A regional health authority is tendering for a seven-axis robot arm on a wheeled pedestal that guides a shock-wave handpiece over a patient's back. Its physiotherapists now do this by hand, and repetitive strain is costing treatment hours.

1. Supply 120 a year. Aim for a production cost of €32,000 each and at most €60,000 of one-off tooling.
2. Carry 3 kg at an ISO 9409-1-50-4-M6 tool flange.
3. Hold our present handpiece: 1.5 kg, with a neck 38 mm across and 18 mm long between its shoulder and a screw-on applicator 48 mm across. The tip lies 134 mm below the shoulder, the cable outlet ends 145 mm above it. Its console has an interlock input.
4. From one side of the couch, with the handpiece upright, treat a field 500 mm along the body by 350 mm across. Its centre lies 550 mm from the pedestal's axis, the skin 700 to 900 mm above the floor.
5. Press with up to 50 N, held within 2 N. Return to a marked spot within 0.5 mm. Every joint must reach 130°/s in free moves.
6. Therapists must be able to teach a path by leading the arm by hand.
7. Provide a touchscreen for standing and seated staff.
8. Patient and therapist each need a stop control in reach. One beside the screen must survive a 250 N blow with the palm.
9. Without power or tools, one person must be able to free the patient.
10. Pass a door 1,000 mm clear, weigh at most 110 kg, and withstand a 130 N push at 1.1 m height with the arm stretched and loaded.
11. Run on 230 V, at most 1,500 W, to IEC 60601-1.
12. The arm is wiped with disinfectant between patients: IP54.
13. A failed joint drive must be replaceable at the clinic within half a day.

The maker may be any medical equipment builder with machining, sheet metal, welding and assembly, and regular suppliers of castings, forgings, mouldings, extrusions, formed and printed plastics, rubber, electronics and finishing.

**Design reasoning**

**What the couch asks of the arm**

The far corner of the field lies √(725² + 250²) = 767 mm from the pedestal's axis. I hold the handpiece 122 mm beside the last axis, so that axis has to reach 645 mm. With the handpiece upright, the wrist pitch joint stands 209 + 250 = 459 mm above the skin. With the shoulder 1,144 mm above the floor and the skin at 900, that is 215 mm above the shoulder. Upper arm and forearm must therefore span √(645² + 215²) = 680 mm. I make them 394 and 366, 760 together, so the elbow is still bent by about 53° at the worst corner and the arm stays steerable.

Rolls and pitches alternate from base to flange. The seventh axis lets the elbow swing aside while the probe stays put.

**Seven joints, sized at full stretch**

Straight out, the arm reaches 1,010 mm from shoulder to flange. The payload, taken at the flange, gives 3 × 9.81 × 1.01 = 30 N m at the shoulder. About 14.5 kg of arm, centred 0.5 m out, adds 71. The shoulder needs 101 N m.

- Shoulder: a 1.25 N m motor through 100:1 at 70 % efficiency gives 87 N m, too little. Through 160:1 it gives 140, and 4,000 rpm still leaves 150°/s.
- Base: a level floor puts no weight on it. Its 100:1 gear gives 87 N m for swinging the arm.
- Elbow and upper-arm roll: about 43 N m with the forearm level, against 0.75 × 120 × 0.7 = 63.
- Forearm roll and wrist pitch: roughly 10 N m of weight, plus 50 N × 0.122 m = 6 from pressing, against 35.
- Flange roll: the offset handpiece asks 1.5 × 9.81 × 0.122 = 1.8 N m, against 14.

A planetary gear would be cheaper, but 5 arcminutes of backlash at 1,010 mm is 1.5 mm, three times the allowed error. I use strain-wave gears, with a 19-bit encoder on the output side. One count is 0.012 mm at the flange.

**One cartridge per joint**

Each joint is a cartridge that slides into its link from one side: crossed roller bearing, gear, frameless motor, brake, encoders and drive board. A fork with bearings on both sides would be stiffer, but both its arms would have to be freed before the drive comes out. The cost aim favours repetition, so seven joints share two barrel sizes, 112 and 97 mm, four gear sizes and one board design.

A torque sensor forms each output flange, so the controller feels a hand or a patient. It is 7075 aluminium with three spokes; the large one's are 20 × 6.6 mm. It lies outside the bearing and so also carries the arm's bending, which the full bridge and calibration must remove. It buys a short joint; the error that remains is to be measured.

Lugs stop the first six joints mechanically just past their ranges. Whether the M3 screws behind them hold the gear's peak torque is to be worked out. They don't bear a full-speed run; the controller must prevent that.

**Castings without dies**

The links are curved hollow bodies, 120 a year of each. Milling from solid wastes most of the block, and six die-casting tools would break the tooling limit. I choose sand casting in A356 with cored 4 mm walls, and machine the seats and holes. Strength doesn't set the wall: the large neck's section modulus is about 14,000 mm³, so 101 N m gives 7 MPa.

Housings are turned from 6061. The domes, caps, grip and tool hoods are printed in PA12, and the large pedestal shells are thermoformed in flame-retardant ABS, so none needs an injection mould. Forming needs open shapes, so the pedestal's skin is split into halves.

**The handpiece beside the wrist**

In line with the flange, the handpiece's 145 mm of head and cable outlet would lengthen the wrist and block its way out. Beside it, the handpiece hangs by a collar in an open ring. A thumb screw holds it down. The ring's bore of 48.3 mm passes the 48 mm applicator, so the handpiece lifts straight off the patient.

The price is an eccentric load on the force sensor: 50 N × 80 mm = 4 N m, within its 10. A depth camera looks down beside it.

**A foot that passes the door**

The machine weighs about 90 kg. Sideways the castors stand 350 mm from the axis, or 320 when swung in, so weight rights it with 90 × 9.81 × 0.32 = 283 N m. The loaded arm takes 101, the push 130 × 1.1 = 143. That leaves 39. With braked castors swung out, pedals included, the foot is 862 mm wide.

A laser-cut cross of 12.7 mm steel gives this stance with less plate than a full rectangle. Two ballast plates hang under it. A welded tube column carries the arm, and a square tube around it carries the power supplies and controls.

**Stops, screen and leading by hand**

Stop buttons sit on the pedestal, beside the screen and in the patient's hand. They open the console's interlock at once. The drives halt and hold the arm while its brakes shut, and a relay cuts motor power after 0.5 s.

The screen's button stands on a 4.76 mm steel arm. A plastic tray alone would take the blow in bending; the steel passes it to the hinge at about 170 MPa.

For teaching, a grip beside the flange has two three-position enabling switches. The screen tilts from 30° to 70° against friction washers.

**Power and leads**

Two medical supplies give 48 V for motors and 24 V for controls. Four leads of 2.2 mm run from board to board through hollow joint shafts; two by two they take 5.5 mm of the smallest 9 mm bore. The controller keeps continuous motor current under 15 A, or 720 W, so not every joint can work at full load and speed together.

Camera and sensor leads, in a braided sleeve, and the handpiece's cable run outside through loose ties. This keeps the handpiece's own cable whole, but keeps forearm and flange roll within half a turn.

**Building and mending it**

The foot, column and arm base go first. Then, joint by joint: cartridge, clamp ring, torque sensor, next link, radial screws, and a rubber ring stretched over them. Covers turn home by a bayonet. The tool head is built on the bench and fitted through holes in its lower hood.

To replace a drive, the fitter takes off the next link, the torque sensor and the clamp ring, uncoupling the leads on the way, and draws the cartridge. For the base, upper-arm and forearm rolls, the pitch drive beyond comes out first, as it hides a coupling.

**Check against the brief**

- Volume, cost and tooling: not costed; unit cost and tooling must be priced before release. Sand castings, printed and thermoformed covers, and shared joint parts serve them.
- Payload and flange: met, 3 kg on the ISO pattern. Handpiece and head use about 2.7 kg.
- Handpiece and interlock: the stop relay opens the interlock. The collar fits the 38 mm neck but fills its 18 mm exactly, so it must be made slightly shorter.
- Field: the far corner is met with an upright probe; at 900 mm skin height the tip reaches 851 mm against 767. At the near edge, 375 mm out, the elbow's 120° limit asks for the handpiece to be turned aside. That, with the outer cables on, and tilting to follow the back are to be tested.
- Pressing: 50 N is met, wrist 16 of 35 N m, sensor 4 of 10; holding it within 2 N is to be tested.
- Return within 0.5 mm: to be tested.
- Speed: met, 150°/s at the slowest joint against 130, within the shared current limit.
- Leading by hand: provided; its feel is to be tested.
- Screen: tilt provided; reading it seated is to be tested.
- Stops: the therapist has two; the patient's cord, drawn about 0.35 m long outside the pedestal, must be lengthened to reach the couch. The button arm survives the blow, at 170 of 235 MPa, but 250 N × 10 mm = 2.5 N m exceeds the hinge's estimated 2.2, so the screen may slip to its end stop; the button must move onto the hinge's line.
- Freeing the patient: met by four turns of the thumb screw, with the ring 125 mm above the skin.
- Door, mass, push: met, 862 of 1,000 mm, about 90 of 110 kg, 39 N m in hand.
- Power: the supplies deliver 1,350 W, which is 1,500 W from the mains at 90 % efficiency. No slack; to be tested. If it draws more, the controller's 25 A limit for starts must fall.
- IEC 60601-1: supplies chosen to it; the whole machine is to be tested.
- IP54: lips and O-rings provided; to be tested. The tool head misses it: its lower hood is open round bracket, camera and screws, and needs a boot, a window and plugs; its seams and sleeve entry need seals.
- Half-day repair: to be tested.

design.py (build123d, millimetres) builds the pieces and their assembly, and ends with product, the parts list, where each made piece names the folder of its shop programs. Its other words: bodies: what moves as one, the first standing still; joins: how the copies of a body hold; joints: a tree, each at 0 in the pose drawn; holds_by: the pair that keeps a setting, or hand, or load; stops: copies that meet at the end of a range; couples: gears, screws, belts and cables; cables: drawn only; order: each copy with the way it comes from, and how far; show: about six seconds of the product at work; yearly: how many are made in a year; spec: the ratings, loads, sizes and flows of such a product; drives: what moves each axis; tools: tool points with their payload; unit: two parts of one bought reducer or screw; tolerances: datums, sizes and fits that matter, by piece. Part 1 of 5:

FILE: design.py
"""Seven-axis therapy robot: a torque-sensing arm on a wheeled pedestal, with a shock-wave handpiece."""

import functools
import math
from dataclasses import dataclass, replace

from build123d import *


# ---------------------------------------------------------------- axes
MOUNT_Z = 802  # the arm's mounting face above the floor
SHOULDER_RISE, UPPER_ARM, FOREARM, WRIST = 342, 394, 366, 250
BASE_H, J3_AT, J5_AT, J7_AT = 186, 221, 212, 195  # from the mounting face or pitch axis to the parting of the next roll joint
POSE = (-30.7, 56, -5.7, 42.5, 10.9, 85.3, -4)
LIMIT = (170, 120, 170, 120, 170, 120, 360)
SPEED = (180, 150, 180, 180, 225, 225, 225)
BIG_R, SMALL_R = 56, 48.5  # barrels of J1 to J4, and of J5 to J7
BIG_OFFSET, SMALL_OFFSET = 12, 5  # partings of the pitch joints, off the arm's middle plane
GAP, RING_W, RING_SEAT, RING_STRETCH = 0.5, 10.5, 1.5, 0.5  # between two links; the black ring: width, depth of its seat, stretch a side
RING_END = GAP + RING_W
RING_LIP, LIP_ROOM = (0.5, 0.3, 0.9), 0.6  # the ring's sealing lip: how far it reaches in past the seat, how far the next link bends it, its wall; the chamfer that it bends into
RED_W, RED_T = 6.5, 1.5
WALL = 4  # of the cast links

# ---------------------------------------------------------------- outer form of the links
# A row is one section, square to the link's plane of symmetry: y and z of its inner and of its outer point, half its
# thickness, where its widest line lies between the two points, and how full its outer side is (2: an ellipse).
BIG_NECK = [(56, -131, -56, -131, 56, 0.5, 2), (54, -118, -56, -118, 55, 0.5, 2), (38, -100, -57, -100, 50, 0.5, 2), (18, -83, -60, -83, 43, 0.5, 2.1),
            (5, -70, -66, -70, 39, 0.5, 2.2), (2, -59, -75, -59, 40, 0.5, 2.2), (2, -48, -86, -48, 42, 0.5, 2.2), (2, -37, -93, -37, 44, 0.5, 2.2), (2, -22, -93, -22, 46, 0.5, 2.2)]
SMALL_NECK = [(48.5, -121, -48.5, -121, 48.5, 0.5, 2), (46, -107, -48.5, -107, 48, 0.5, 2), (32, -90, -50, -90, 44, 0.5, 2), (12, -74, -55, -74, 37, 0.5, 2.1),
              (-1, -62, -62, -62, 34, 0.5, 2.2), (-5, -52, -72, -52, 34, 0.5, 2.2), (-5, -42, -83, -42, 35, 0.5, 2.2), (-5, -32, -89, -32, 36, 0.5, 2.2), (-5, -19, -89, -19, 36, 0.5, 2.2)]
BIG_DOME, SMALL_DOME = (-83, -116, 28), (-99, -123, 12)  # y of the dome's edge and of its crown, radius of the edge
BIG_CAP = [(23, 56, 23, -56, 56, 0.5, 2), (24, 56, 46, -56, 56, 0.5, 2), (25, 56, 69, -56, 56, 0.5, 2), (26, 56, 90, -56, 56, 0.5, 2), (26.5, 56, 100, -50, 56, 0.53, 2.4), (27, 56.5, 105, -32, 56, 0.63, 3),
           (28, 57, 108, -7, 56, 0.74, 2.5), (28.5, 58, 107, 20, 52, 0.72, 2.2), (28.5, 59, 101, 46, 46, 0.61, 2.1), (27, 60.5, 90, 69, 42, 0.53, 2)]
SMALL_CAP = [(16, 48.5, 16, -48.5, 48.5, 0.5, 2), (17, 48.5, 32, -48.5, 48.5, 0.5, 2), (18, 48.5, 48, -48.5, 48.5, 0.5, 2), (19, 48.5, 63, -48.5, 48.5, 0.5, 2), (19.5, 48.5, 72, -43, 48.5, 0.53, 2.3), (20, 49, 77, -28, 48.5, 0.62, 2.6),
             (21, 49.5, 80, -6, 48, 0.68, 2.1), (21.5, 50, 78, 18, 45, 0.62, 2), (21.5, 51, 74, 41, 39, 0.53, 2), (20, 52.5, 67, 62, 36, 0.5, 2)]
UPPER_SHOULDER = [(14, 63, 78, 89, 43, 0.5, 2), (-8, 72, 66, 106, 48, 0.5, 2), (-30, 87, 59, 121, 53, 0.5, 2), (-48, 108, 56, 135, 55.5, 0.5, 2), (-55, 132, 56, 148, 56, 0.5, 2), (-56, 160, 56, 164, 56, 0.5, 2),
                  (-56, 190, 56, 190, 56, 0.5, 2), (-56, J3_AT, 56, J3_AT, 56, 0.5, 2)]
FORE_SHOULDER = [(15, 63, 77, 88, 39, 0.5, 2), (-4, 71, 63, 104, 39, 0.5, 2), (-24, 84, 54, 119, 42, 0.5, 2), (-41, 102, 50, 132, 45, 0.5, 2), (-48, 126, 48.5, 145, 47, 0.5, 2), (-48.5, 155, 48.5, 160, 48, 0.5, 2),
                 (-48.5, 184, 48.5, 184, 48.5, 0.5, 2), (-48.5, J5_AT, 48.5, J5_AT, 48.5, 0.5, 2)]
WRIST_SHOULDER = [(8, 54.5, 61, 80, 38, 0.5, 2), (-11, 62, 55, 96, 42, 0.5, 2), (-30, 74, 51, 110, 46, 0.5, 2), (-43, 90, 48.5, 122, 48, 0.5, 2), (-47.5, 112, 48.5, 134, 48.5, 0.5, 2), (-48.5, 140, 48.5, 148, 48.5, 0.5, 2),
                  (-48.5, 165, 48.5, 165, 48.5, 0.5, 2), (-48.5, J7_AT - RED_W, 48.5, J7_AT - RED_W, 48.5, 0.5, 2)]
NECK_BLEND = 8

# ---------------------------------------------------------------- inside of the joints
# In a joint's own frame z is the axis and points to the output; z = 0 is the end face of the link that holds the drive.
LEAD = 0.5  # lead-in of bores and spigots
SLIP, WIDE_SLIP, BOND = 0.02, 0.05, 0.03  # play a side of a pilot, of one in a link, and of a bonded seat
TIGHT, FLOAT = 0.005, 0.3  # interference a side in a ball bearing; room beside a bearing that floats
SEAL_LIP, SEAL_CASE = 0.35, 0.12  # interference a side of a shaft seal: on its track, and in its seat
CLAMP_GAP = 0.15  # under the clamp ring and under the sensor's pilot: both bear on the crossed roller bearing, however wide it comes
PIN_LENGTH, PIN_OUT = {3: 10, 4: 12, 6: 16}, 4.5
PIN_OVER, PIN_SEAT, PIN_SLIP = 0.005, -0.02, 0.02  # off the nominal size: the m6 dowel, the hole that it is pressed into, the one that slides over it
DIAMOND_UNDER, DIAMOND_LAND, DIAMOND_WAIST = 0.01, 0.2, 0.75  # a diamond pin's g6 head, off the nominal size; its two lands and its width across them, in diameters
STOCK = 2  # left on castings for machining
CLAMP_T, SENSOR_TOP, SPOKE_UNDER, SENSOR_FLOOR, SENSOR_PILOT = 4, 10, 3.4, 3, 2
HUB_TOP = -CLAMP_T - SENSOR_PILOT - CLAMP_GAP
SENSOR_BORE, FOIL_W, FOIL_T = 20, 5.5, 0.4  # the bore lets the plug of the joint's lead through
RADIAL_Z, CLOCK_PIN, CLOCK_AT = 6.2, (4, 4), 90  # the screws draw the link's lip onto the sensor's rim; the dowel that clocks it: diameter, how far it stands out; its angle
WINDOW_W, SPOKES = 7.5, (60, 180, 300)
STOP_AT, STOP_W, STOP_H, STOP_PLAY, STOP_HALF = 45, 6.6, 3.1, 0.3, 4.5  # lugs on the clamp ring, and half the angle of the block under the sensor's rim that meets them
STOP_LUGS = {"roll": [(STOP_AT - STOP_HALF, STOP_AT + STOP_HALF)], "pitch": [(36, 53.5), (-53.5, -36)], "plain": []}  # first and last angle: they meet at 171 and 122 degrees
BALL_W, WEB_T, END_T, BRAKE_T, EAR_T, POST_H = 7, 8.5, 6, 11.5, 2, 15  # rotor bearings, web between gear and motor, end plate, brake, its ears, standoffs
GEAR_WALL, TIE_ANGLES = 6.5, (45, 135, 225, 340)  # the joint housing's share of that web; the screws that tie the motor to it stand unevenly, so it fits one way only
REAR_Z = 1.3  # from the end plate's back to the rear bearing
DISC_END, SHAFT_END, RING_SEAT_Z, RING_FACE, TUBE_END = 8.5, 13.4, 13.9, 15.2, 18.5  # behind the end plate: brake disc, rotor shaft, the tube's shoulder, both encoder rings, the tube
TUBE_BEARING_Z, TUBE_BEARING_W, TUBE_SEAL_W = 6, 4, 3  # both sit in the rotor shaft's rear end
RING_SCREWS, RING_SCREW_Z, RING_HUB, JACK_R = (0, 90), 16.8, 2.5, 18  # set screws of the output encoder ring; the rotor's ring is warmed, and drawn off by two M2 at JACK_R
BRIDGE, BRIDGE_AT, BRIDGE_SCREWS, BRIDGE_SINK, PAD_T = (27, 36, 42), 300, (16.5, -16.5), 4.5, 1  # the heat bridge under the transistors: radii, half its angle
POST_R, POST_ANGLES, END_ANGLES = 32, (0, 120, 240), (15, 105, 195, 285)
BOARD_R, BOARD_HOLE_R, BOARD_T, BOARD_NOTCH = 36, 12, 1.6, (-25, -5, 10)  # the notch: x of its floor, y of its middle, width
ROTOR_TRACK, OUTPUT_TRACK = (19, 24), (12, 17)  # radii of the encoders' magnet tracks
# Plugs as mated, along the lead, across and high: Molex Pico-Lock 1.5 of 8 and of 2 poles, and the sensor's; in line, Amass XT30U and Molex Micro-Fit 3.0 of 2 x 4 poles
PLUGS = {"Board plug": (7.6, 16, 2), "Brake plug": (7.6, 7, 2), "Sensor plug": (5, 8, 3.5), "Harness coupling": (21, 10.2, 5.2), "Signal coupling": (25, 14, 11)}
SOCKETS = {"in": ("Board plug", -18.2, -5, 180), "out": ("Board plug", -2, -23.5, 90), "brake": ("Brake plug", -17, 13, 225), "sensor": ("Sensor plug", 20.8, -22.3, 133)}  # x, y, way that the mouth faces
# The heavy leads are soldered through plated holes, outside the encoder rings and the brake: radius and angle of each
WIRE_HOLE_D, WIRE_HOLES = 2.15, {"motor": [(29.8, 175), (29.8, 166), (29.8, 157)], "in": [(28, 206.5), (32.7, 206.5)], "out": [(28, 294.5), (32.7, 294.5)]}
LEAD_CLAMP, LEAD_CLAMP_AT = (5, 7, 7), (15.5, 288)  # it holds the leads that twist in the cable tube, off their solder: length, width, height of the leads; radius and angle on the board
READ_HEADS = {"rotor": (180, sum(ROTOR_TRACK) / 2), "output": (180, sum(OUTPUT_TRACK) / 2 + 0.5)}


@dataclass(frozen=True)
class Barrel:
    """One of the two outer sizes of joint."""

    name: str
    r: float
    offset: float
    cross: tuple  # crossed roller bearing: bore, outside, width
    seal: tuple  # shaft, bore
    lip: float  # radius of the sensor's rim, on which the next link sits
    flange: float  # radii of the housing's flange and pilot
    pilot: float
    bolts: tuple  # clamp ring into the link: circle's radius, count, first angle, length
    hub_bolts: tuple  # sensor into the hub: thread, circle's radius, count, length, depth of the thread
    radial: tuple  # the next link onto the sensor: thread, length, countersink, angles; none lies under the link's neck
    spoke: float
    root: float  # radius under a spoke, where it leaves the hub
    bay: float  # radius of the housing's rear mouth
    rear: tuple  # rear rotor bearing: bore, outside
    brake: tuple  # radius, N m
    leads: tuple  # where the motor's leads come through the end plate: radius, hole; their diameter
    pin: int  # dowel and diamond pin
    tie: int  # length of the screws that tie the motor on

    bearing_back = property(lambda s: -CLAMP_T - s.cross[2])
    ledge = property(lambda s: s.bearing_back - 3)
    cup_face = property(lambda s: s.bearing_back - 2.5)
    body = property(lambda s: s.pilot - 0.5)
    seat = property(lambda s: s.r - RING_SEAT)  # under the black ring
    rim = property(lambda s: s.lip - 7)  # inside of the sensor's rim
    window_r = property(lambda s: s.rim - WINDOW_W / 2 - 0.2)
    foil_r = property(lambda s: s.hub_bolts[1] + 5)
    end_r = property(lambda s: (s.bay + s.body) / 2)
    tie_r = property(lambda s: s.bay + 3)


@dataclass(frozen=True)
class Drive:
    """One of the four sizes of gear and motor."""

    size: int
    barrel: Barrel
    ratio: int
    torque: tuple  # N m at the joint: lasting, as motor and gear give it at 70 % efficiency, and the gear's peak
    spline: tuple  # outside, width, bolt circle, thread, count, screw length
    cup: tuple  # depth to the spline, boss, bore, bolt circle, thread, count, screw length
    motor: tuple  # outside, stack, end winding, air gap's diameter, rotor's bore, N m
    front: tuple  # front rotor bearing: bore, outside
    tube: tuple  # cable tube: outside, inside, journal
    shaft_bore: float
    nose_bolts: tuple  # wave generator onto the shaft: thread, circle's radius
    spigot: float  # of the motor housing; the wave generator passes through its bore

    gear = property(lambda s: f"{s.size} i{s.ratio}")
    stub = property(lambda s: s.tube[2] - 1)  # the tube's ends, in the hub and in the encoder ring
    tube_bearing = property(lambda s: (s.tube[2], s.tube[2] + 6))
    teeth_r = property(lambda s: s.size * 2.54 / 2)
    spline_front = property(lambda s: s.barrel.cup_face - s.cup[0])
    web = property(lambda s: s.spline_front - s.spline[1])
    parting = property(lambda s: s.web - GEAR_WALL)
    stack_front = property(lambda s: s.web - WEB_T - 1 - s.motor[2])
    stack_back = property(lambda s: s.stack_front - s.motor[1])
    end = property(lambda s: s.stack_back - s.motor[2] - 2)
    plate_back = property(lambda s: s.end - END_T)
    board = property(lambda s: s.plate_back - EAR_T - POST_H)


BIG = Barrel("Large", BIG_R, BIG_OFFSET, (60, 90, 13), (70, 78), 50, 53, 45, (49, 12, 0, 30), (5, 24, 8, 20, 17), (4, 12, 9.4, tuple(a for a in range(40, 340, 20) if a not in SPOKES)), 20, 1.5, 38, (30, 42), (26, 1.5), (31.5, 7, 2.2), 4, 40)
SMALL = Barrel("Small", SMALL_R, SMALL_OFFSET, (40, 65, 10), (50, 58), 42.5, 45, 37, (41, 8, 22.5, 25), (4, 16.5, 6, 16, 8), (3, 10, 7.1, range(40, 360, 40)), 6.5, 0, 30, (25, 37), (22, 0.6), (26, 5, 1.6), 3, 35)
# The cups' screws are of class 12.9, and by friction alone hold 260, 150, 100 and 56 N m; those of the large and the small sensor hold 380 and 120
SIZE_25 = Drive(25, BIG, 100, (87, 204), (85, 10, 75, 4, 16, 16), (21.8, 40, 20, 30, 6, 8, 16), (76, 13, 5, 55, 43, 1.25), (30, 42), (19.05, 14, 17), 20.5, (2.5, 12.6), 63)
SIZE_20 = Drive(20, BIG, 120, (63, 113), (70, 7.5, 62, 3, 16, 12), (21.3, 33, 17, 25, 5, 8, 16), (70, 10, 5, 51, 40, 0.75), (30, 42), (15.875, 12, 15), 17.5, (2.5, 12), 50)
SIZE_17 = Drive(17, SMALL, 100, (35, 70), (60, 6.5, 54, 3, 16, 12), (21.4, 30, 14, 22, 5, 6, 14), (60, 10, 4.5, 43, 33, 0.5), (25, 37), (12.7, 9, 12), 14.5, (2.5, 9.8), 43)
SIZE_14 = Drive(14, SMALL, 100, (14, 36), (50, 6, 44, 3, 8, 12), (17.5, 26.5, 13.5, 20, 4, 6, 12), (50, 8, 4, 38, 30, 0.25), (25, 37), (12.7, 9, 12), 14.5, (2.5, 9.8), 39.3)
SHOULDER = replace(SIZE_25, ratio=160, torque=(140, 229))
DRIVES = (SIZE_25, SHOULDER, SIZE_20, SIZE_20, SIZE_17, SIZE_17, SIZE_14)


@dataclass(frozen=True)
class Lid:
    """A dome or cap. Its three lugs turn behind tabs in a round opening of its link; the O-ring on its spigot seals it and keeps it from turning back."""

    seat: float  # y of the face that it sits on
    opening: float
    rim: float
    room: tuple  # height of its inside at the edge and at the crown


BIG_DOME_LID, SMALL_DOME_LID = Lid(-88, 49.5, 70, (5, 25.5)), Lid(-98, 41.5, 70, (8.5, 22.5))
BIG_CAP_LID, SMALL_CAP_LID = Lid(95, 41, 47, (4, 9.5)), Lid(67, 33, 39, (4, 9.5))
LID_CORD, LID_GROOVE, SPIGOT = 2, (1.6, 2.7, -2), (4, 4.3, 0.25)  # the groove: depth under the bore, width, z; the spigot: wall, length, play
TAB_H, TAB_Z, TAB_ANGLES, TAB_HALF, TAB_GAP_W = 2, (-4.5, -7), (90, 205, 335), 14, 8  # the bayonet's tabs stand unevenly, so a cover fits one way only
LUG_T, LUG_PLAY, LUG_ARC, LID_TURN, UNDERCUT = 2.5, 0.3, 20, 32, (0.3, 4)  # the undercut behind the tabs: past the bore, width
MARK, MARK_PEG = (13, 4.2, 1.5), (3, 3, 0.5)  # the slots for the zeroing key, which line up across each parting at the joint's zero: length, width, depth; the hole for its peg: place, diameter, depth
MARK_AT, MARK_5_AT, MARK_6_AT, MARK_7_AT = 21, 30, 34, 33.5  # from the parting; those of links 1 to 4, and the mates at the sockets' edges

# ---------------------------------------------------------------- flange and grip, in the frame of J7
TOOL_Z = WRIST - J7_AT
FLANGE_FLOOR, FLANGE_SKIRT = 19, (40, 4)  # the skirt: inner radius, height
ISO_PCD, ISO_PILOT, ISO_DEPTH = 50, 31.5, 6  # ISO 9409-1-50-4-M6
ISO_PIN_ZONE = 0.025  # position of the pin's hole to the pilot, in flange and tool plate
LUG = (79, 17, 38, 15)  # under the grip: y of its centre, radius, z of its top, blend
PORT, PORT_Y = (22, 33, 44, 6), -40  # notch of the tool socket: width, y of its back, z of its top, corner; y of the socket
GRIP = [(64, 38, 94, 38, 15, 0.5, 2), (64, 20, 94, 20, 15, 0.5, 2), (63.5, -2, 96, 0, 15.5, 0.5, 2), (62, -26, 101, -15, 17, 0.5, 2), (62, -44, 105, -24, 19, 0.5, 2), (63, -55, 107, -29, 20, 0.5, 2)]
GRIP_WALL, GRIP_CAP_T, GRIP_FOOT = 2.5, 6, (20, 28, 56)  # the foot: z of its top, width, y of its screw
GRIP_KEY, KEY_CORNER, KEY_BACK, KEY_WEB, KEY_SWITCH = [(66, -47), (102, -27), (80, -5)], 4, 6.6, 3, (84.5, -24.5)  # corners in y and z; x of the key's back
KEY_PROUD, KEY_RIM, KEY_SKIN, KEY_STEM = 0.8, 1.6, 1.6, 5  # the key is a hollow rubber skin, whose stem stands 0.3 off its switch
SWITCH, SWITCH_STROKE, SWITCH_COLLAR = (13, 7), 3.5, (1.5, 4.8)  # the three-position switch: diameter, height; the collar that it is bonded into: wall, height
GRIP_WAY, GRIP_WAY_D, GRIP_PLUG, GRIP_INSERT_Y = (8.5, 27), 7, (6.5, 18), 84  # x and z of the lead's way into the flange; the plug that lies in it; the second screw

# ---------------------------------------------------------------- tool, with z up from the tool face and x toward the handpiece
PLATE_BOSS, PLATE_Z, PLATE_INSET, PLATE_PILOT, TOOL_PIN_OUT = 39, (-9, -15), 7, 4, 6
FORCE_X, FORCE_H, FORCE_R, FORCE_BOLTS, FORCE_FACE, FORCE_PILOT = 42, 22, 24, 30, 14, 12  # force sensor
FORCE_PINS, FORCE_PIN_OUT, ACCESS_D = 18, 4, 11.5  # its dowels; the holes in the lower hood through which the whole tool is unscrewed
CAMERA_X, CAMERA, CAMERA_POSTS, CAMERA_DROP = 0, (20, 90, 23), 51, 15  # it lies between the flange's screws
HOOD_X, HOOD_Y, HOOD_CORNERS, HOOD_WALL, HOOD_EDGE = (-52, 92), 69, (22, 46), 2.5, 8  # corners: rear, front
HOOD_TOP, HOOD_SEAM, HOOD_BOTTOM, HOOD_TAPER = -6, -44, -60, 14
SNOUT_X, SNOUT_TOP, SNOUT, SNOUT_BOTTOM, OPENING = 48, (84, 84, 20), (72, 66, 8), -69, (64, 57, 2)  # length, width, corner
SNOUT_HEEL = 2  # the snout's foot is so much longer at the rear, and so keeps its wall beside the two access holes
HOOD_SCREWS, HOOD_POSTS, HOOD_POST_H = [(53, 0), (62, 42), (-20, 52)], [(34, 52), (34, -52), (-40, 0)], 30
HOOD_GROOVE, HOOD_NOTCH = (0.7, 0.6), (76, 50, 52, 5, 7.5)  # seams: width, depth; the notch under the hoods' seam: x, y, angle, width, height
SLEEVE_AT, SLEEVE_D, PROBE_CABLE_D = (11, -31), 12, 7  # x and z at which the braided sleeve enters
ANCHOR_Y, ANCHOR_FOOT, ANCHOR_TIE = (-60, -47), (10, 3), (3.6, 1, 0.2)  # the sleeve's anchor: y of its tie and of its screw; width and thickness of its foot; of its tie, and how far that bites
PROBE_X, PROBE_Z, PROBE_NECK, PROBE_TURN, PROBE_THREAD = 122, -75, 38, -50, (36, 1.5, 12)
CLAMP_R, CLAMP_H, CLAMP_KEY, LOCK_R, LOCK_SCREW = 27, 9, (12, 3, -25), 24, 5  # the key: width, depth, angle; the screw's angle
LOCK_PLAY, LOCK_SEAT, DIMPLE = 0.15, 1.1, (5.2, 1.5)  # the collar in the bracket's ring: play a side, height of the cone that it hangs by; its hole for the thumb screw
THUMB, THUMB_AT, THUMB_FACE = (5, 30, 20, 4), 175, (30.5, 15)  # the thumb screw behind the handpiece: thread, length, head; its angle; the face that it enters: radius, width
BRACKET_X, BRACKET_FOOT, BRACKET_SLOPE, BRACKET_FILLET = (24, 78), 8, [(62, -70), (113, -90)], 10
HEAD_R, HEAD_NOSE, HEAD_Z, HEAD_CAP, GLAND_X, GLAND_H = 25, (47, 8), (10, 87), 99, 34, 58
BAND_Z, TIP_Z = (-108, -115), -134
FIELD, FIELD_AT, FIELD_DEPTH, FIELD_RIBS = [(15, -42), (15, -60), (20.5, -70), (17, -83)], 8, 0.4, (2, 7, -70)  # the applicator's two grip fields: half width and z; their ribs: pitch, count, top
# A mount is its link, y, its angle from -x, its cable, the cable's slant and how far it stands off the pad, and its play in the tie.
# The ties at the elbow are wide loops, and those at the wrist aren't drawn tight: both cables slide through them, and draw what J4 to J7 ask from their loops behind the shoulder.
TIE_MOUNTS = {"Base cable mount": (0, 892, 130, 6, 90, 0.4, 0.3),  # on the arm's base, under the shells: height and angle from +x
              "Wrist cable mount": (5, -67, -14, PROBE_CABLE_D, 45, 2, 0.3), "Wrist sleeve mount": (5, -26, 4, SLEEVE_D, -15, 3, 0.3),
              "Elbow cable mount": (3, -42, 34, PROBE_CABLE_D, 10, 1.6, 1.5), "Elbow sleeve mount": (3, -16, 34, SLEEVE_D, 25, 1.6, 1.5)}
MOUNT_PAD = (25, 2.5)

# ---------------------------------------------------------------- pedestal
PLATE_T = 12.7
CASTOR_H, CASTOR_WHEEL, CASTOR_TRAIL, CASTORS = 100, (75, 25), 30, (410, 350)
FOOT, LEG_W, LEG_BLEND = (380, 350), 90, 120  # the plate between its four legs
BALLAST, BALLAST_BOLTS = (330, 290, 30), (140, 95)  # length, width, corner
DECK = CASTOR_H + PLATE_T
COLUMN_R, COLUMN_WALL, COLUMN_FOOT_R, COLUMN_BOLTS, COLUMN_BORE, COLUMN_PORT = 50.8, 3.2, 95, 83, 40, (25, 530)  # the port: diameter, height
COLUMN_Z = (DECK + PLATE_T, MOUNT_Z - PLATE_T)
RACK, RACK_TOP = (114.3, 3.2, 6.4), 470  # the square tube round the column that carries the control gear: side, wall, corner
BASE_FLANGE, BASE_BOLTS, BASE_WALL, BASE_WINDOW = (75, 12), 66, 6, (78, 44, 10, 860)  # the window, through which the board of J1 is changed: width, height, corner, z
SKIN_T, PANEL_T, PANEL_GAP, SEAM = 2.5, 2, 0.1, 0.3
SHELL_MAGNET, PANEL_MAGNET, MAGNET_ROWS, MAGNET_ANGLES = (12, 3), (10, 1), (820, 320), (78, -78)  # they hold the panels, which lift off the shells' screws
COVER_GAP, COVER_RIM, COVER_DRAFT, COVER_EDGE = 2, 90, 5, 2  # the cover lies on the foot plate, and so bears a foot
COVER_BOSS, COVER_COLLAR, COVER_HOLE, COVER_SCREWS = (30, 20, 16), (156.5, 154.5, 10), 147, (215, 185)  # over a castor's nut, and inside the shells: radius below and above, height
COVER_TOP = DECK + SKIN_T
SHELL_TOP, SHELL_NOTCH = 967, (52, 955)  # the notch for the screen arm: width, z of its floor
SHELL = [(86, SHELL_TOP), (88.7, 862), (91.4, 770), (91.3, 710), (91, 650), (93.6, 600), (98, 550), (110, 450), (128, 350), (149, 230), (162, COVER_TOP)]  # radius, height
SHELL_POSTS, SHELL_POST_ANGLES = [(862, BIG_R, 30), (600, COLUMN_R, 40)], (78, -78)  # height, radius of what they stand on, length
STRAP, STRAP_ROWS, STRAP_ANGLE = (130, 425, 8, 5), (145, 277, 410), 4.5  # behind each seam of the shells: foot, top, half its angle, thickness; its screws: heights, angle off the seam
ARCH = [(0, 936), (18, 929), (36, 906), (54, 866), (70, 812), (81, 752), (87, 690), (88, 620)]  # the grey panel's edge: half width, height
PANEL_PLANE, PANEL_BOTTOM = (32, 600, 13), -405  # the plane of its long edges: x, z, lean; its lower end in that plane
COLLAR_TOP, COLLAR_FLAT, COLLAR_EDGE, COLLAR_SKIRT, COLLAR_SCREWS = MOUNT_Z + BASE_H, 68, 3, 908, (940, (50, -50))  # the screws: height, angles
STOP_BUTTON, RELEASE_BUTTON, SLEEVE_HOLE = (105, 948), (72, 948), (135, 71)  # angle and height, on the far side; angle and radius
SCREEN_STOP, STOP_ARM = (10, 166), (4.76, 36, 50)  # the second stop button, beside the screen's far edge; its steel arm: sheet, width at the end, window
VENTS, VENT, INLET_WINDOW = (225, 680), (44, 6.5, 11, 8), (88, 38, 4)  # in the rear shell: lowest slot of each row; length, width, pitch, count; width, height, corner
ARM_W, ARM_TOP, ARM_FOOT, ARM_SCREWS, ARM_FILLET = 50, 994, (-64, 918), (9, (924, 941)), 10
PIVOT, NOSE_R, START_X, SCREEN_WAY, SCREEN_WAY_D = (-133, 968), 11, -80, (-72, 15.5), 14  # the way lets the screen's plug through
SCREEN, SCREEN_TILT, SCREEN_TILTS, SCREEN_BELOW = (208, 290, 9), 33, (30, 70), 110  # the last: from the pivot to the lower edge
TRAY_T, TRAY = 10, [(92, 80), (-10, 80), (-90, 135), (-114, 135)]  # its edge: along the slope from the pivot, half width
EAR_SHEET, EAR_DROP, EAR_BASE, EAR_WEB, WASHER_T, TILT_PIN = 1.9, 25, (95, 46), 11, 1.6, (13, 4)  # the pin: radius, diameter
VESA, DISC_SPRING, DISC_SET = 75, (6.2, 12.5, 0.7, 1), 0.78  # the hinge's spring: bore, outside, sheet, free height; its height as set
UNITS = {"Drive supply": (0, 273, (216, 127, 41)), "Logic supply": (90, 245, (159, 97, 30)), "Backup battery": (90, 412, (90, 75, 40)),  # face of the rack, height of the middle, size
         "Computer": (180, 282, (170, 130, 45)), "Brake chopper": (270, 235, (70, 60, 35)), "Safety relay": (270, 365, (90, 70, 50)), "Rail fuse": (0, 434, (30, 36, 32))}
STRIP, ONE_STRIP = (8, 18, 12), ("Computer", "Brake chopper")  # terminals: how far they stand out, their foot and height; the units that have none below
INLET_X, INLET_Z, INLET_CUT, INLET_BRACKET, GLAND_Y = -138, 45, (47.5, 27.5), (96, 78, 34), 35.5  # the bracket: width, height, foot
EARTH_AT, RACK_EARTH, BASE_EARTH = (-75, -95), (-25, 150), (232, 870)  # the earth screws: in the foot plate; x and height on the rack; angle and height on the arm's base

# ---------------------------------------------------------------- cables; a station is a body's number and a point in its frame, or a tie
SLEEVE_WAY = [(7, -14, -92, 78), (7, -18, -107, 46), (7, -25, -112, 0), (6, -41, -108, 145), (6, -53, -97, 90), (5, 38, -80, 66), (5, -4, -62, 61), (5, -38, -44, 45), "Wrist sleeve mount",
              (4, -69, -9, 275), (4, -74, -1, 177), (3, 3, -4, 113), "Elbow sleeve mount", (3, -60, -26, -38), (3, -40, -66, -120), (2, -20, -68, 196), (2, 5, -95, 129), (1, 75, -129, 25), (1, 27, -155, -11),
              (0, -110, -112, 1110), (0, -112, -36, 1090), (0, -80, 22, 1078), (0, -54, 48, 1040)]
PROBE_CABLE_WAY = [(7, -138, -21, -46), (6, -121, -13, 100), (6, -103, -21, 57), (5, 3, -33, 87), (5, -36, -48, 67), (5, -50, -55, 38), "Wrist cable mount", (5, -55, -68, -55), (4, -52, -59, 262), (4, -61, -42, 223),
                   (4, -60, -35, 157), (3, 10, -38, 103), "Elbow cable mount", (3, -58, -48, -36), (3, -42, -77, -108), (2, -26, -79, 216), (2, 1, -103, 146), (1, 86, -138, 35), (1, 62, -173, -7),
                   (0, -51, -209, 1092), (0, -58, -241, 1039), (0, -70, -281, 988), (0, -94, -325, 949), (0, -141, -386, 915), (0, -200, -450, 760), (0, -235, -480, 400), (0, -255, -495, 90)]
# The arm's four leads: 48 V and its return, of 1.5 mm2 in ETFE all the way, CAN with earth, and the control lead. In the cable tubes they lie two by two
LEADS, LEAD_D, IN_TUBE = ("red", "black", "violet", "yellow"), 2.2, [(1.15, -1.15), (1.15, 1.15), (-1.15, -1.15), (-1.15, 1.15)]
# The coupling of the 48 V in the base, each link and the flange: x, y, z, and the leads' heading from y toward z; the bodies that have one for the signals too, and how far beside it
COUPLINGS = {0: (-6, 22, 835, 90), 1: (12, -41, -69.5, 148), 2: (6.5, 58, 24, 90), 3: (12, -40, -70.5, 146), 4: (6.5, 58, 24, 90), 5: (12, -35, -65, 140), 6: (6.5, 45, 22, 90), 7: (6.5, -14, 24, 180)}
SIGNAL_COUPLINGS, SIGNAL_ASIDE = (2, 4, 6, 7), 14
LINK_WAY = {1: [(-4, -110), (-74, -51.3), (-81.6, -44.7), (-87, -36.5)], 2: [(46, 74)], 3: [(-4, -116), (-71, -51), (-80, -40)],  # y and z
            4: [(46, 72)], 5: [(-4, -106), (-68, -43), (-81, -36)], 6: [(36, 66)]}


# ---------------------------------------------------------------- ways of building
UP = (Align.CENTER, Align.CENTER, Align.MIN)
DOWN = (Align.CENTER, Align.CENTER, Align.MAX)
PITCHWISE = Rot(-90, 0, 0) * Rot(0, 0, -90)  # lays z along a link's pitch axis, y, and x along the link


def polar(r, angle, z=0):
    return (r * math.cos(math.radians(angle)), r * math.sin(math.radians(angle)), z)


def section(y0, z0, y1, z1, half, mid, full):
    """One half of a row's outline, from its inner to its outer point."""
    inner, outer = Vector(0, y0, z0), Vector(0, y1, z1)
    widest, step, points = inner + (outer - inner) * mid, Vector(half * math.pi / 12, 0, 0), []
    for k in range(13):
        c, s = abs(math.cos(k * math.pi / 12)), math.sin(k * math.pi / 12)
        reach = (c**full + s**full) ** (-1 / full) if k > 6 else 1
        points.append(widest + ((inner if k < 6 else outer) - widest) * (c * reach) + Vector(half * s * reach, 0, 0))
    return Edge.make_spline(points, [step, -step], parameters=list(range(13)), scale=False)


def between(rows):
    """The rows with one more between each two, on a smooth curve that doesn't overshoot."""
    rates = [[v - u for u, v in zip(a, b)] for a, b in zip(rows, rows[1:])]
    slopes = [rates[0], *([2 * p * q / (p + q) if p * q > 0 else 0 for p, q in zip(a, b)] for a, b in zip(rates, rates[1:])), rates[-1]]
    out = [rows[0]]
    for a, b, p, q in zip(rows, rows[1:], slopes, slopes[1:]):
        out += [tuple((u + v) / 2 + (s - t) / 8 for u, v, s, t in zip(a, b, p, q)), b]
    return out


def inward(rows, wall):
    """The rows of the room that a wall leaves inside."""
    out = []
    for before, row, after in zip([rows[0], *rows], rows, [*rows[1:], rows[-1]]):
        moved = []
        for i, j in ((0, 2), (2, 0)):
            normal = Vector(before[i + 1] - after[i + 1], after[i] - before[i]).normalized()
            way = math.copysign(wall, normal.dot(Vector(row[j] - row[i], row[j + 1] - row[i + 1])))
            moved += [row[i] + normal.X * way, row[i + 1] + normal.Y * way]
        out.append((*moved, row[4] - wall, *row[5:]))
    return out


def flowing(rows, wall=0):
    """A smooth solid through the rows, or the room inside it."""
    rows = between(rows)
    curves = [section(*row) for row in (inward(rows, wall) if wall else rows)]
    side = Shell.make_loft([Wire(curve) for curve in curves]).face()
    ends = [Face(Wire([curve, curve.mirror(Plane.YZ)])) for curve in (curves[0], curves[-1])]
    return Solid(Shell([side, side.mirror(Plane.YZ), *ends]))


def barrel(r, mouth, dome, wall=0):
    """A pitch barrel along y, from its mouth to the crown of its dome, or the room inside it."""
    edge, crown, corner = dome
    with BuildPart() as body:
        with BuildSketch() as profile:
            with BuildLine():
                Polyline((0, crown + wall), (0, mouth), (r - wall, mouth), (r - wall, edge + wall * 0.7))
                TangentArc((0, crown + wall), (r - wall, edge + wall * 0.7), tangent=(1, 0))
            make_face()
            fillet(profile.vertices().group_by(Axis.X)[-1].sort_by(Axis.Y)[0], corner - wall)
        revolve(profile.sketch, axis=Axis.Y)
    return body.part.rotate(Axis.Y, -90)


def neck_rows(neck, length):
    """The neck's rows, run out straight to the black ring of the roll joint below."""
    y0, z0, y1, _, *rest = neck[0]
    end = RING_END - length
    return [(y0, z, y1, z, *rest) for z in ([end, (end + z0) / 2] if z0 - end > 20 else [end])] + neck


@functools.cache
def barrel_skin(big, length):
    """Outside of a link that runs from a roll joint into the barrel of a pitch joint; its origin lies where the two axes meet."""
    r, mouth, dome, neck = (BIG_R, BIG_OFFSET, BIG_DOME, BIG_NECK) if big else (SMALL_R, SMALL_OFFSET, SMALL_DOME, SMALL_NECK)
    with BuildPart() as skin:
        add(barrel(r, mouth, dome))
        add(flowing(neck_rows(neck, length)))
        fillet([e for e in skin.edges(Select.NEW) if e.geom_type == GeomType.BSPLINE], NECK_BLEND)
    return skin.part


def chamfered(points):
    """A profile's corners, with those that carry a third number broken by so much."""
    out = []
    for before, here, after in zip([points[-1], *points], points, [*points[1:], points[0]]):
        for other in (before, after) if len(here) > 2 else (None,):
            share = here[2] / math.dist(here[:2], other[:2]) if other else 0
            out.append(tuple(h + (o - h) * share for h, o in zip(here[:2], (other or here)[:2])))
    return out


def turned(points):
    """A profile of (radius, z) revolved about z."""
    with BuildPart() as body:
        with BuildSketch(Plane.XZ) as profile:
            with BuildLine():
                Polyline(*chamfered(points), close=True)
            make_face()
        revolve(profile.sketch, axis=Axis.Z)
    return body.part


def ring(inner, outer, z0, z1):
    return turned([(inner, z0), (outer, z0), (outer, z1), (inner, z1)])


def sector(inner, outer, first, last):
    with BuildSketch() as shape:
        with BuildLine():
            a, b = [CenterArc((0, 0), r, first, last - first) for r in (inner, outer)]
            Line(a @ 0, b @ 0)
            Line(a @ 1, b @ 1)
        make_face()
    return shape.sketch


PITCH = {2: 0.4, 2.5: 0.45, 3: 0.5, 4: 0.7, 5: 0.8, 6: 1, 8: 1.25, 10: 1.5}
CLEAR = {2: 2.4, 2.5: 2.9, 3: 3.4, 4: 4.5, 5: 5.5, 6: 6.6, 8: 9}
CAP_HEAD = {2: (3.8, 1.5), 2.5: (4.5, 2), 3: (5.5, 2.5), 4: (7, 3), 5: (8.5, 4), 6: (10, 5), 8: (13, 6)}  # diameter, key


@dataclass
class Holes:
    """Like holes. Each place lies in a hole's mouth, with z out of the metal."""

    places: list
    d: float
    depth: float
    kind: str = "drill"  # or tap, ream
    sink: float = 0
    fine: float = 0

    pitch = property(lambda s: s.fine or PITCH[s.d])
    drill_d = property(lambda s: {"drill": s.d, "ream": round(s.d - 0.1, 1)}.get(s.kind) or round(s.d - s.pitch + 0.001, 2 if s.d < 3 else 1))
    drill_depth = property(lambda s: s.depth + (2 * s.pitch if s.kind == "tap" else s.kind == "ream"))

    def room(self):
        r, core = self.d / 2, self.drill_d / 2
        mouth = [(self.sink / 2, 0.6), (self.sink / 2, 0), (r, r - self.sink / 2)] if self.sink else [(r, 0.6)]
        step = [(r, -self.depth), (core, -self.depth)] if core < r else []
        return turned([(0, 0.6), *mouth, *step, (core, -self.drill_depth), (0, -self.drill_depth - 0.6 * core)])


def drill(*groups):
    """Takes the holes out of the piece that is being built."""
    for holes in groups:
        room = holes.room()
        add([place * room for place in holes.places], mode=Mode.SUBTRACT)


def spaced(count, first=0):
    return [first + 360 * k / count for k in range(count)]


def on_circle(r, angles, z, way=1):
    """Places on a bolt circle, facing up or down."""
    return [Pos(*polar(r, a, z)) * Rot(0 if way > 0 else 180, 0, 0) for a in angles]


def on_rim(r, angles, z):
    """Places on a cylinder, facing out."""
    return [Rot(0, 0, a) * Pos(r, 0, z) * Rot(0, 90, 0) for a in angles]


def on_plane(points, z, way=1):
    return [Pos(x, y, z) * Rot(0 if way > 0 else 180, 0, 0) for x, y in points]


def corners(x, y):
    return [(x, y), (-x, y), (-x, -y), (x, -y)]


# ---------------------------------------------------------------- standard parts
def keyed(profile, key, top, depth):
    with BuildPart() as screw:
        add(turned(profile))
        with BuildSketch(Plane.XY.offset(top)):
            RegularPolygon(key / 2, 6, major_radius=False)
        extrude(amount=-depth, mode=Mode.SUBTRACT)
    return screw.part


def make_cap_screw(d, length):
    head, key = CAP_HEAD[d]
    return keyed([(0, -length), (d / 2, -length, 0.1 * d), (d / 2, 0), (head / 2, 0), (head / 2, d, 0.08 * d), (0, d)], key, d, 0.55 * d)


def make_countersunk_screw(d, length):
    return keyed([(0, -length), (d / 2, -length, 0.1 * d), (d / 2, -0.62 * d), (1.12 * d, 0), (0, 0)], d * 2 / 3, 0, 0.44 * d)


def make_button_screw(d, length):
    return keyed([(0, -length), (d / 2, -length, 0.1 * d), (d / 2, 0), (0.95 * d, 0), (0.95 * d, 0.1 * d), (0.75 * d, 0.38 * d), (0.42 * d, 0.55 * d), (0, 0.55 * d)], 0.64 * d, 0.55 * d, 0.33 * d)


def make_set_screw(d, length):
    return keyed([(0, -length), (d / 2, -length, 0.15 * d), (d / 2, 0, 0.1 * d), (0, 0)], d / 2, 0, d / 2)


def make_dowel(d, length):
    return turned([(0, 0), ((d + PIN_OVER) / 2, 0, 0.3), ((d + PIN_OVER) / 2, length, 0.3), (0, length)])


def make_diamond_pin(d, length, out=PIN_OUT):
    """It clocks a piece that a pilot centres: its head bears only on two lands, along y, and leaves room toward the pilot."""
    shank, head, land, waist = (d + PIN_OVER) / 2, (d - DIAMOND_UNDER) / 2, DIAMOND_LAND * d / 2, DIAMOND_WAIST * d / 2
    with BuildPart() as pin:
        add(turned([(0, 0), (shank, 0, 0.3), (shank, length - out), (head, length - out), (head, length, LEAD), (0, length)]))
        with BuildSketch(Plane.XY.offset(length - out)):
            Circle(d)
            edge = math.sqrt(head**2 - land**2)
            Polygon((waist, 0), (land, edge), (0, 1.5 * head), (-land, edge), (-waist, 0), (-land, -edge), (0, -1.5 * head), (land, -edge), align=None, mode=Mode.SUBTRACT)
        extrude(amount=out, mode=Mode.SUBTRACT)
    return pin.part


def make_standoff(d, length, stud):
    with BuildPart() as post:
        with BuildSketch():
            RegularPolygon(CAP_HEAD[d][0] / 2, 6, major_radius=False)
        extrude(amount=length)
        Cylinder(d / 2, stud, align=DOWN)
        with Locations((0, 0, length)):
            Cylinder(d / 2, 2.5 * d, align=DOWN, mode=Mode.SUBTRACT)
    return post.part


def make_lock_nut(d, flats, body, height):
    with BuildPart() as nut:
        with BuildSketch():
            RegularPolygon(flats / 2, 6, major_radius=False)
        extrude(amount=body)
        Cylinder(0.46 * flats, height, align=UP)
        Hole(d / 2)
    return nut.part


def make_washer(bore, outside, thick):
    return ring(bore / 2, outside / 2, 0, thick)


def make_disc_spring():
    bore, outside, sheet, free = DISC_SPRING
    return turned([(outside / 2, 0), (outside / 2, sheet), (bore / 2, free), (bore / 2, free - sheet)])


def make_magnet(d, height):
    return turned([(0, 0), (d / 2, 0, 0.15), (d / 2, height, 0.15), (0, height)])


def make_insert(d, length):
    return ring(d / 2, d / 2 + 0.5, -length, 0)


def make_bush(hole, length):
    """A nylon bush that keeps wires off the edges of a hole; z = 0 is under its flange."""
    r, wall = hole / 2 - BOND, 0.07 * hole
    return turned([(r - wall, 0.8, 0.3), (r + 2 * wall, 0.8), (r + 2 * wall, 0), (r, 0), (r, -length, 0.2), (r - wall, -length)])


def make_o_ring(lid):
    with BuildPart() as seal:
        Torus(lid.opening - LID_GROOVE[0] / 2, LID_CORD / 2)
    return seal.part


# ---------------------------------------------------------------- joints: made pieces
def housing_profile(g):
    """It holds the output bearing and the circular spline, and is open behind for the wave generator."""
    b = g.barrel
    spline, relief, bore = g.spline[0] / 2 + SLIP, b.cross[1] / 2 - 2.2, g.spigot / 2 + SLIP
    return [(b.cross[1] / 2, -CLAMP_T - CLAMP_GAP, LEAD), (b.flange - 0.2, -CLAMP_T - CLAMP_GAP, 0.3), (b.flange - 0.2, b.ledge, 0.3), (b.pilot - WIDE_SLIP, b.ledge), (b.pilot - WIDE_SLIP, b.ledge - 7), (b.body, b.ledge - 9),
            (b.body, g.parting, 0.3), (bore, g.parting, 0.3), (bore, g.web), (spline, g.web), (spline, g.web + 3), (relief, g.web + 4), (relief, b.bearing_back), (b.cross[1] / 2, b.bearing_back)]


def motor_housing_profile(g):
    """Its spigot holds the rotor's front bearing, and centres the wave generator in the gear."""
    b, stator, seat, web_back, face = g.barrel, g.motor[0] / 2 + BOND, g.front[1] / 2, g.web - WEB_T, g.web - FLOAT
    bay = [(b.bay + BOND, g.stack_back - 1), (stator, g.stack_back)] if b.bay > stator else []
    return [(seat - 2, face), (g.spigot / 2, face, 0.3), (g.spigot / 2, g.parting), (b.body, g.parting, 0.3), (b.body, g.end, LEAD), (b.bay + BOND, g.end, LEAD), *bay, (stator, g.stack_front),
            (stator - 1.2, g.stack_front), (stator - 1.2, web_back), (seat + SLIP, web_back, LEAD), (seat + SLIP, web_back + BALL_W), (seat - 2, web_back + BALL_W)]


def clamp_bolts(b, z, way=1):
    return on_circle(b.bolts[0], spaced(*b.bolts[1:3]), z, way)


def spline_bolts(g, z):
    return on_circle(g.spline[2] / 2, spaced(g.spline[4], 180 / g.spline[4]), z)


def tie_screws(b, z, way=-1):
    return on_circle(b.tie_r, TIE_ANGLES, z, way)


def cup_bolts(g, z):
    return on_circle(g.cup[3] / 2, spaced(g.cup[5], 180 / g.cup[5]), z, -1)


def hub_bolts(b, z):
    return on_circle(b.hub_bolts[1], spaced(b.hub_bolts[2]), z)

def hub_pin(b, z, way=1):
    """Midway between two bolts, with x pointing outward."""
    return [Rot(0, 0, 180 / b.hub_bolts[2]) * place for place in on_circle(b.hub_bolts[1] + 0.5, [0], z, way)]


def housing_pin(b, way=1):
    return on_circle(b.bolts[0], [b.bolts[2] + 180 / b.bolts[1]], b.ledge, way)


def pin_seats(places, d, out=PIN_OUT):
    """Holes that dowels are pressed into."""
    return Holes(places, d + PIN_SEAT, PIN_LENGTH[d] - out, "ream")


def pin_holes(places, d, sink=0):
    """Holes that slide over dowels."""
    return Holes(places, d + PIN_SLIP, PIN_OUT + 1, "ream", sink)


def nose_bolts(g, z):
    return on_circle(g.nose_bolts[1], spaced(4), z)


def housing_holes(g):
    b = g.barrel
    return [Holes(clamp_bolts(b, -CLAMP_T - CLAMP_GAP), CLEAR[3], -CLAMP_T - b.ledge + 0.2), Holes(spline_bolts(g, g.web), g.spline[3], GEAR_WALL + 1.5, "tap"),
            Holes(tie_screws(b, g.parting), 3, g.plate_back + b.tie - g.parting + 2.5, "tap"), pin_holes(housing_pin(b, -1), b.pin)]


def make_joint_housing(g):
    with BuildPart() as housing:
        add(turned(housing_profile(g)))
        drill(*housing_holes(g))
    return housing.part


def motor_housing_holes(g):
    """Those of the tie screws are drilled from both ends."""
    b = g.barrel
    return [Holes(on_circle(b.end_r, END_ANGLES, g.end, -1), 2.5, 7, "tap"), Holes(tie_screws(b, g.end) + tie_screws(b, g.parting, 1), CLEAR[3], (g.parting - g.end) / 2 + 0.5)]


def make_motor_housing(g):
    with BuildPart() as housing:
        add(turned(motor_housing_profile(g)))
        drill(*motor_housing_holes(g))
    return housing.part


def hub_profile(g):
    b = g.barrel
    r, back, bore, boss = b.cross[0] / 2, b.cup_face - 1.5, g.stub / 2 + BOND, g.cup[1] / 2 + SLIP
    return [(bore, HUB_TOP, LEAD), (r, HUB_TOP, LEAD), (r, b.bearing_back), (r + 3.5, b.bearing_back), (r + 3.5, back, 0.3), (boss, back, 0.3), (boss, b.cup_face), (bore, b.cup_face, 0.3)]


def hub_holes(g):
    b, thick = g.barrel, HUB_TOP - g.barrel.cup_face
    return [Holes(hub_bolts(b, HUB_TOP), b.hub_bolts[0], b.hub_bolts[4], "tap"), Holes(cup_bolts(g, b.cup_face), g.cup[4], thick + 2, "tap"),
            pin_seats(hub_pin(b, HUB_TOP), b.pin)]


def make_output_hub(g):
    with BuildPart() as hub:
        add(turned(hub_profile(g)))
        drill(*hub_holes(g))
    return hub.part


def brake_seat(b):
    """On the rotor shaft: radius, half the width across the flats, radius of the encoder's seat."""
    return b.rear[0] / 2 - 0.3, b.rear[0] / 2 - 1.5, b.rear[0] / 2 - 1.75


def shaft_profile(g):
    nose, rear, magnet, bore = g.front[0] / 2 + TIGHT, g.barrel.rear[0] / 2 + TIGHT, g.motor[4] / 2 - BOND, g.shaft_bore / 2
    brake, _, encoder = brake_seat(g.barrel)
    shoulder, z, encoder, seat = g.web - WEB_T, g.plate_back, encoder - SLIP, g.tube_bearing[1] / 2 + SLIP
    return [(bore, g.web, 0.3), (nose, g.web, 0.3), (nose, shoulder), (nose + 1.8, shoulder), (nose + 1.8, shoulder - 1.2), (magnet + 1.5, shoulder - 1.2), (magnet + 1.5, g.stack_front + 2), (magnet, g.stack_front + 2),
            (magnet, g.stack_back - 2, LEAD), (rear + 1.4, g.stack_back - 2), (rear + 1.4, z + REAR_Z + BALL_W), (rear, z + REAR_Z + BALL_W), (rear, z + REAR_Z), (brake, z),
            (brake, z - DISC_END), (encoder, z - DISC_END), (encoder, z - SHAFT_END, 0.3), (seat, z - SHAFT_END, 0.3), (seat, z - TUBE_BEARING_Z), (bore, z - TUBE_BEARING_Z, 0.3)]


def shaft_holes(g):
    return [Holes(nose_bolts(g, g.web), g.nose_bolts[0], 7, "tap")]


def make_rotor_shaft(g):
    flat = brake_seat(g.barrel)[1]
    with BuildPart() as shaft:
        add(turned(shaft_profile(g)))
        with Locations((flat + 5, 0, g.plate_back - 0.5), (-flat - 5, 0, g.plate_back - 0.5)):  # the flats that drive the brake disc
            Box(10, 30, 20, align=DOWN, mode=Mode.SUBTRACT)
        drill(*shaft_holes(g))
    return shaft.part


def tube_profile(g, stock=0):
    """Its shoulders stop on the hub and set the output encoder ring; its journal, hardened and ground, runs in a bearing and a seal in the rotor shaft."""
    outer, bore, journal, stub, face, z = g.tube[0] / 2, g.tube[1] / 2, g.tube[2] / 2 - TIGHT + stock, g.stub / 2, g.barrel.cup_face, g.plate_back
    return [(bore, HUB_TOP, 0.3), (stub, HUB_TOP, 0.3), (stub, face), (outer, face), (outer, z - TUBE_BEARING_Z + FLOAT), (journal, z - TUBE_BEARING_Z + FLOAT), (journal, z - RING_SEAT_Z, 0.2),
            (stub, z - RING_SEAT_Z), (stub, z - TUBE_END, 0.3), (bore, z - TUBE_END, 0.3)]


def make_cable_tube(g):
    return turned(tube_profile(g))


def end_plate_profile(b):
    """z = 0 is its back, on which the brake sits."""
    seat = b.rear[1] / 2
    return [(seat - 2, 0), (b.body, 0, LEAD), (b.body, END_T), (b.bay, END_T), (b.bay, END_T + 1.2, 0.3), (seat + 1.5, END_T + 1.2), (seat + 1.5, REAR_Z + BALL_W), (seat, REAR_Z + BALL_W, LEAD),
            (seat, REAR_Z - FLOAT), (seat - 2, REAR_Z - FLOAT)]


def lead_hole(b):
    return on_circle(b.leads[0], [180], 0, -1)[0]


def bridge_screws(z):
    return on_circle(sum(BRIDGE[:2]) / 2, BRIDGE_SCREWS, z)


BRIDGE_ON, BRIDGE_H = Rot(0, 0, BRIDGE_AT) * Rot(180, 0, 0), EAR_T + POST_H - PAD_T


def end_plate_holes(b):
    tapped = on_circle(POST_R, POST_ANGLES, 0, -1) + [BRIDGE_ON * place for place in bridge_screws(0) if b is BIG]
    return [Holes(on_circle(b.end_r, END_ANGLES, 0, -1), CLEAR[2.5], END_T + 0.3), Holes(tie_screws(b, 0), CLEAR[3], END_T + 0.3),
            Holes(tapped, 3, END_T + 2.2, "tap"), Holes([lead_hole(b)], b.leads[1], END_T + 2)]


def make_end_plate(b):
    with BuildPart() as plate:
        add(turned(end_plate_profile(b)))
        drill(*end_plate_holes(b))
    return plate.part


def bridge_outline():
    inner, outer, half = BRIDGE
    with BuildSketch() as shape:
        add(sector(inner, outer, -half, half))
        fillet(shape.vertices(), 2)
    return shape.sketch


def make_heat_bridge():
    """It leads the heat of a large joint's transistors into the end plate; z = 0 is its foot."""
    with BuildPart() as bridge:
        extrude(bridge_outline(), amount=BRIDGE_H, dir=(0, 0, 1))
        with Locations(*bridge_screws(BRIDGE_H)):
            CounterBoreHole(CLEAR[3] / 2, 3, BRIDGE_SINK)
    return bridge.part


def clamp_ring_profile(b):
    return [(b.seal[1] / 2, 0, LEAD), (b.flange - 0.05, 0), (b.flange - 0.05, -CLAMP_T, LEAD), (b.seal[1] / 2, -CLAMP_T)]


def clamp_ring_holes(b):
    return [Holes(clamp_bolts(b, 0), CLEAR[3], CLAMP_T + 0.5, sink=6.8)]


def stop_lugs(b, kind):
    with BuildSketch() as lugs:
        for first, last in STOP_LUGS[kind]:
            add(sector(b.rim, b.rim + STOP_W, first, last))
    return lugs.sketch


def make_clamp_ring(b, kind):
    with BuildPart() as clamp:
        add(turned(clamp_ring_profile(b)))
        if STOP_LUGS[kind]:
            extrude(stop_lugs(b, kind), amount=STOP_H, dir=(0, 0, 1))
        drill(*clamp_ring_holes(b))
    return clamp.part


def sensor_profile(b):
    hub, pilot, rim, bottom = b.seal[0] / 2, b.cross[0] / 2 - SLIP, b.lip - WIDE_SLIP, -CLAMP_T - SENSOR_PILOT
    return [(SENSOR_BORE / 2, bottom, LEAD), (pilot, bottom, LEAD), (pilot, -CLAMP_T), (hub, -CLAMP_T, LEAD), (hub, STOP_PLAY), (rim, STOP_PLAY), (rim, SENSOR_TOP, LEAD),
            (b.foil_r - 0.5, SENSOR_TOP, 0.3), (b.foil_r - 0.5, SENSOR_FLOOR), (SENSOR_BORE / 2, SENSOR_FLOOR, LEAD)]


def sensor_windows(b):
    """The middle lines of the windows between the spokes."""
    half = math.degrees(math.asin((b.spoke + WINDOW_W) / 2 / b.window_r))
    return [Edge.make_circle(b.window_r, start_angle=spoke + half, end_angle=spoke + 120 - half) for spoke in SPOKES]


def sensor_underside(b):
    """What stays below the spokes: the hub, and the block that meets the stop lugs."""
    with BuildSketch() as shape:
        Circle(b.window_r - WINDOW_W / 2)
        add(sector(b.rim, b.lip + 1, 180 - STOP_HALF, 180 + STOP_HALF))
    return shape.sketch


def radial_screws(b, r):
    return on_rim(r, b.radial[3], RADIAL_Z)


def clock_pin(b):
    return on_rim(b.lip - WIDE_SLIP, [CLOCK_AT], RADIAL_Z)


def sensor_holes(b):
    return [Holes(hub_bolts(b, SENSOR_FLOOR), CLEAR[b.hub_bolts[0]], 10), pin_holes(hub_pin(b, -CLAMP_T - SENSOR_PILOT, -1), b.pin, b.pin + 0.6),
            Holes(radial_screws(b, b.lip - WIDE_SLIP), b.radial[0], 9, "tap"), pin_seats(clock_pin(b), *CLOCK_PIN)]


def make_torque_sensor(b):
    """The output flange: its hub and rim are joined only by three gauged spokes, which carry the arm's bending as well as its torque."""
    with BuildPart() as sensor:
        add(turned(sensor_profile(b)))
        with BuildSketch(Plane.XY):
            for middle in sensor_windows(b):
                SlotArc(middle, WINDOW_W)
        extrude(amount=SENSOR_TOP, mode=Mode.SUBTRACT)
        with BuildPart(mode=Mode.SUBTRACT) as under:
            with BuildSketch(Plane.XY):
                Circle(b.r)
                add(sensor_underside(b), mode=Mode.SUBTRACT)
            extrude(amount=SPOKE_UNDER)
            if b.root:
                fillet(under.edges().group_by(Axis.Z)[-1].filter_by(GeomType.CIRCLE).sort_by(SortBy.RADIUS)[0], b.root)
        drill(*sensor_holes(b))
    return sensor.part


def make_drive_board():
    with BuildPart() as board:
        with BuildSketch() as shape:
            Circle(BOARD_R)
            Circle(BOARD_HOLE_R, mode=Mode.SUBTRACT)
            with Locations((BOARD_NOTCH[0] - 10, BOARD_NOTCH[1])):
                RectangleRounded(20, BOARD_NOTCH[2], 2, mode=Mode.SUBTRACT)
            with Locations(*[polar(*hole) for holes in WIRE_HOLES.values() for hole in holes]):
                Circle(WIRE_HOLE_D / 2, mode=Mode.SUBTRACT)
            with PolarLocations(POST_R, len(POST_ANGLES)):
                Circle(1.6, mode=Mode.SUBTRACT)
        extrude(shape.sketch, amount=BOARD_T)
    return board.part


def make_black_ring(b):
    """Drawn as it is moulded, 1 % under the size of its seat: it is stretched over the radial screws and seals them. Its thin lip runs, greased, on the end face of the link before, and seals the parting."""
    bore, tip, hinge, bent = b.seat - RING_STRETCH, b.seat - RING_LIP[0], b.r - RING_LIP[2], RING_LIP[1]
    lip = [(bore, GAP + 1.1), (hinge, GAP + 1.1), (hinge, GAP + 0.5), (b.seat, GAP + 0.25), (tip, 0.2), (tip, -bent)]
    return turned([(b.r, GAP - 0.1), (b.r, RING_END, 0.4), (bore, RING_END), *lip])


def red_ring_profile():
    return [(SMALL_R - RED_T + BOND, -RED_W, 0.3), (SMALL_R, -RED_W), (SMALL_R, 0, 0.3), (SMALL_R - RED_T + BOND, 0)]


def make_red_ring():
    with BuildPart() as band:
        add(turned(red_ring_profile()))
        with Locations((-SMALL_R, 0, 0)):  # the slot for the zeroing key parts it
            Box(10, MARK[1], 3 * RED_W, mode=Mode.SUBTRACT)
    return band.part


# ---------------------------------------------------------------- joints: bought parts
def make_circular_spline(g):
    with BuildPart() as spline:
        add(turned([(1.002 * g.teeth_r, g.web), (g.spline[0] / 2, g.web, LEAD), (g.spline[0] / 2, g.spline_front, LEAD), (1.002 * g.teeth_r, g.spline_front)]))
        drill(Holes(spline_bolts(g, g.spline_front), g.spline[3] + 0.5, g.spline[1] + 1))
    return spline.part


def make_flexspline(g):
    r, t, face, boss, bore = 0.993 * g.teeth_r, 0.024 * g.teeth_r, g.barrel.cup_face, g.cup[1] / 2, g.cup[2] / 2
    with BuildPart() as cup:
        add(turned([(bore, face), (boss, face, 0.3), (boss, face - 2), (r - t / 2, face - 2, 2), (r - t / 2, g.spline_front + t), (r, g.spline_front), (r, g.web + 0.7), (r - 1.5 * t, g.web + 0.7),
                    (r - 1.5 * t, face - 2 - t, 1.7), (boss, face - 2 - t), (boss, face - 5), (bore, face - 5)]))
        drill(Holes(cup_bolts(g, face - 5), CLEAR[g.cup[4]], 6))
    return cup.part


def make_wave_generator(g):
    """The cam with its thin ball bearing; its hub clamps the rotor's front bearing."""
    r, front, back, nose, race = 0.95 * g.teeth_r, g.spline_front - 0.3, g.web + 0.7, g.front[0] / 2, 0.05 * g.teeth_r
    track = [(r - 4 * race, front), (r - 4 * race, front - 1.5), (r - race, front - 1.5), (r - race, front)]
    dish = g.nose_bolts[1] + CAP_HEAD[g.nose_bolts[0]][0] / 2 + 0.6
    with BuildPart() as cam:
        add(turned([(g.shaft_bore / 2, g.web), (g.shaft_bore / 2, g.web + 4), (dish, g.web + 4), (dish, front), *track, (r, front, 0.3), (r, back), (nose + 1.8, back),
                    (nose + 1.8, g.web - 1.5), (nose + SLIP, g.web - 1.5), (nose + SLIP, g.web)]))
        drill(Holes(nose_bolts(g, g.web + 4), g.nose_bolts[0] + 0.2, 4.1))
    return cam.part


def make_stator(g):
    with BuildPart() as stack:
        add(ring(g.motor[3] / 2, g.motor[0] / 2, g.stack_back, g.stack_front))
        with Locations((0, 0, g.stack_back)):
            with PolarLocations(g.motor[3] / 2, 18):
                Box(2.4, 1.2, g.motor[1], align=UP, mode=Mode.SUBTRACT)
    return stack.part
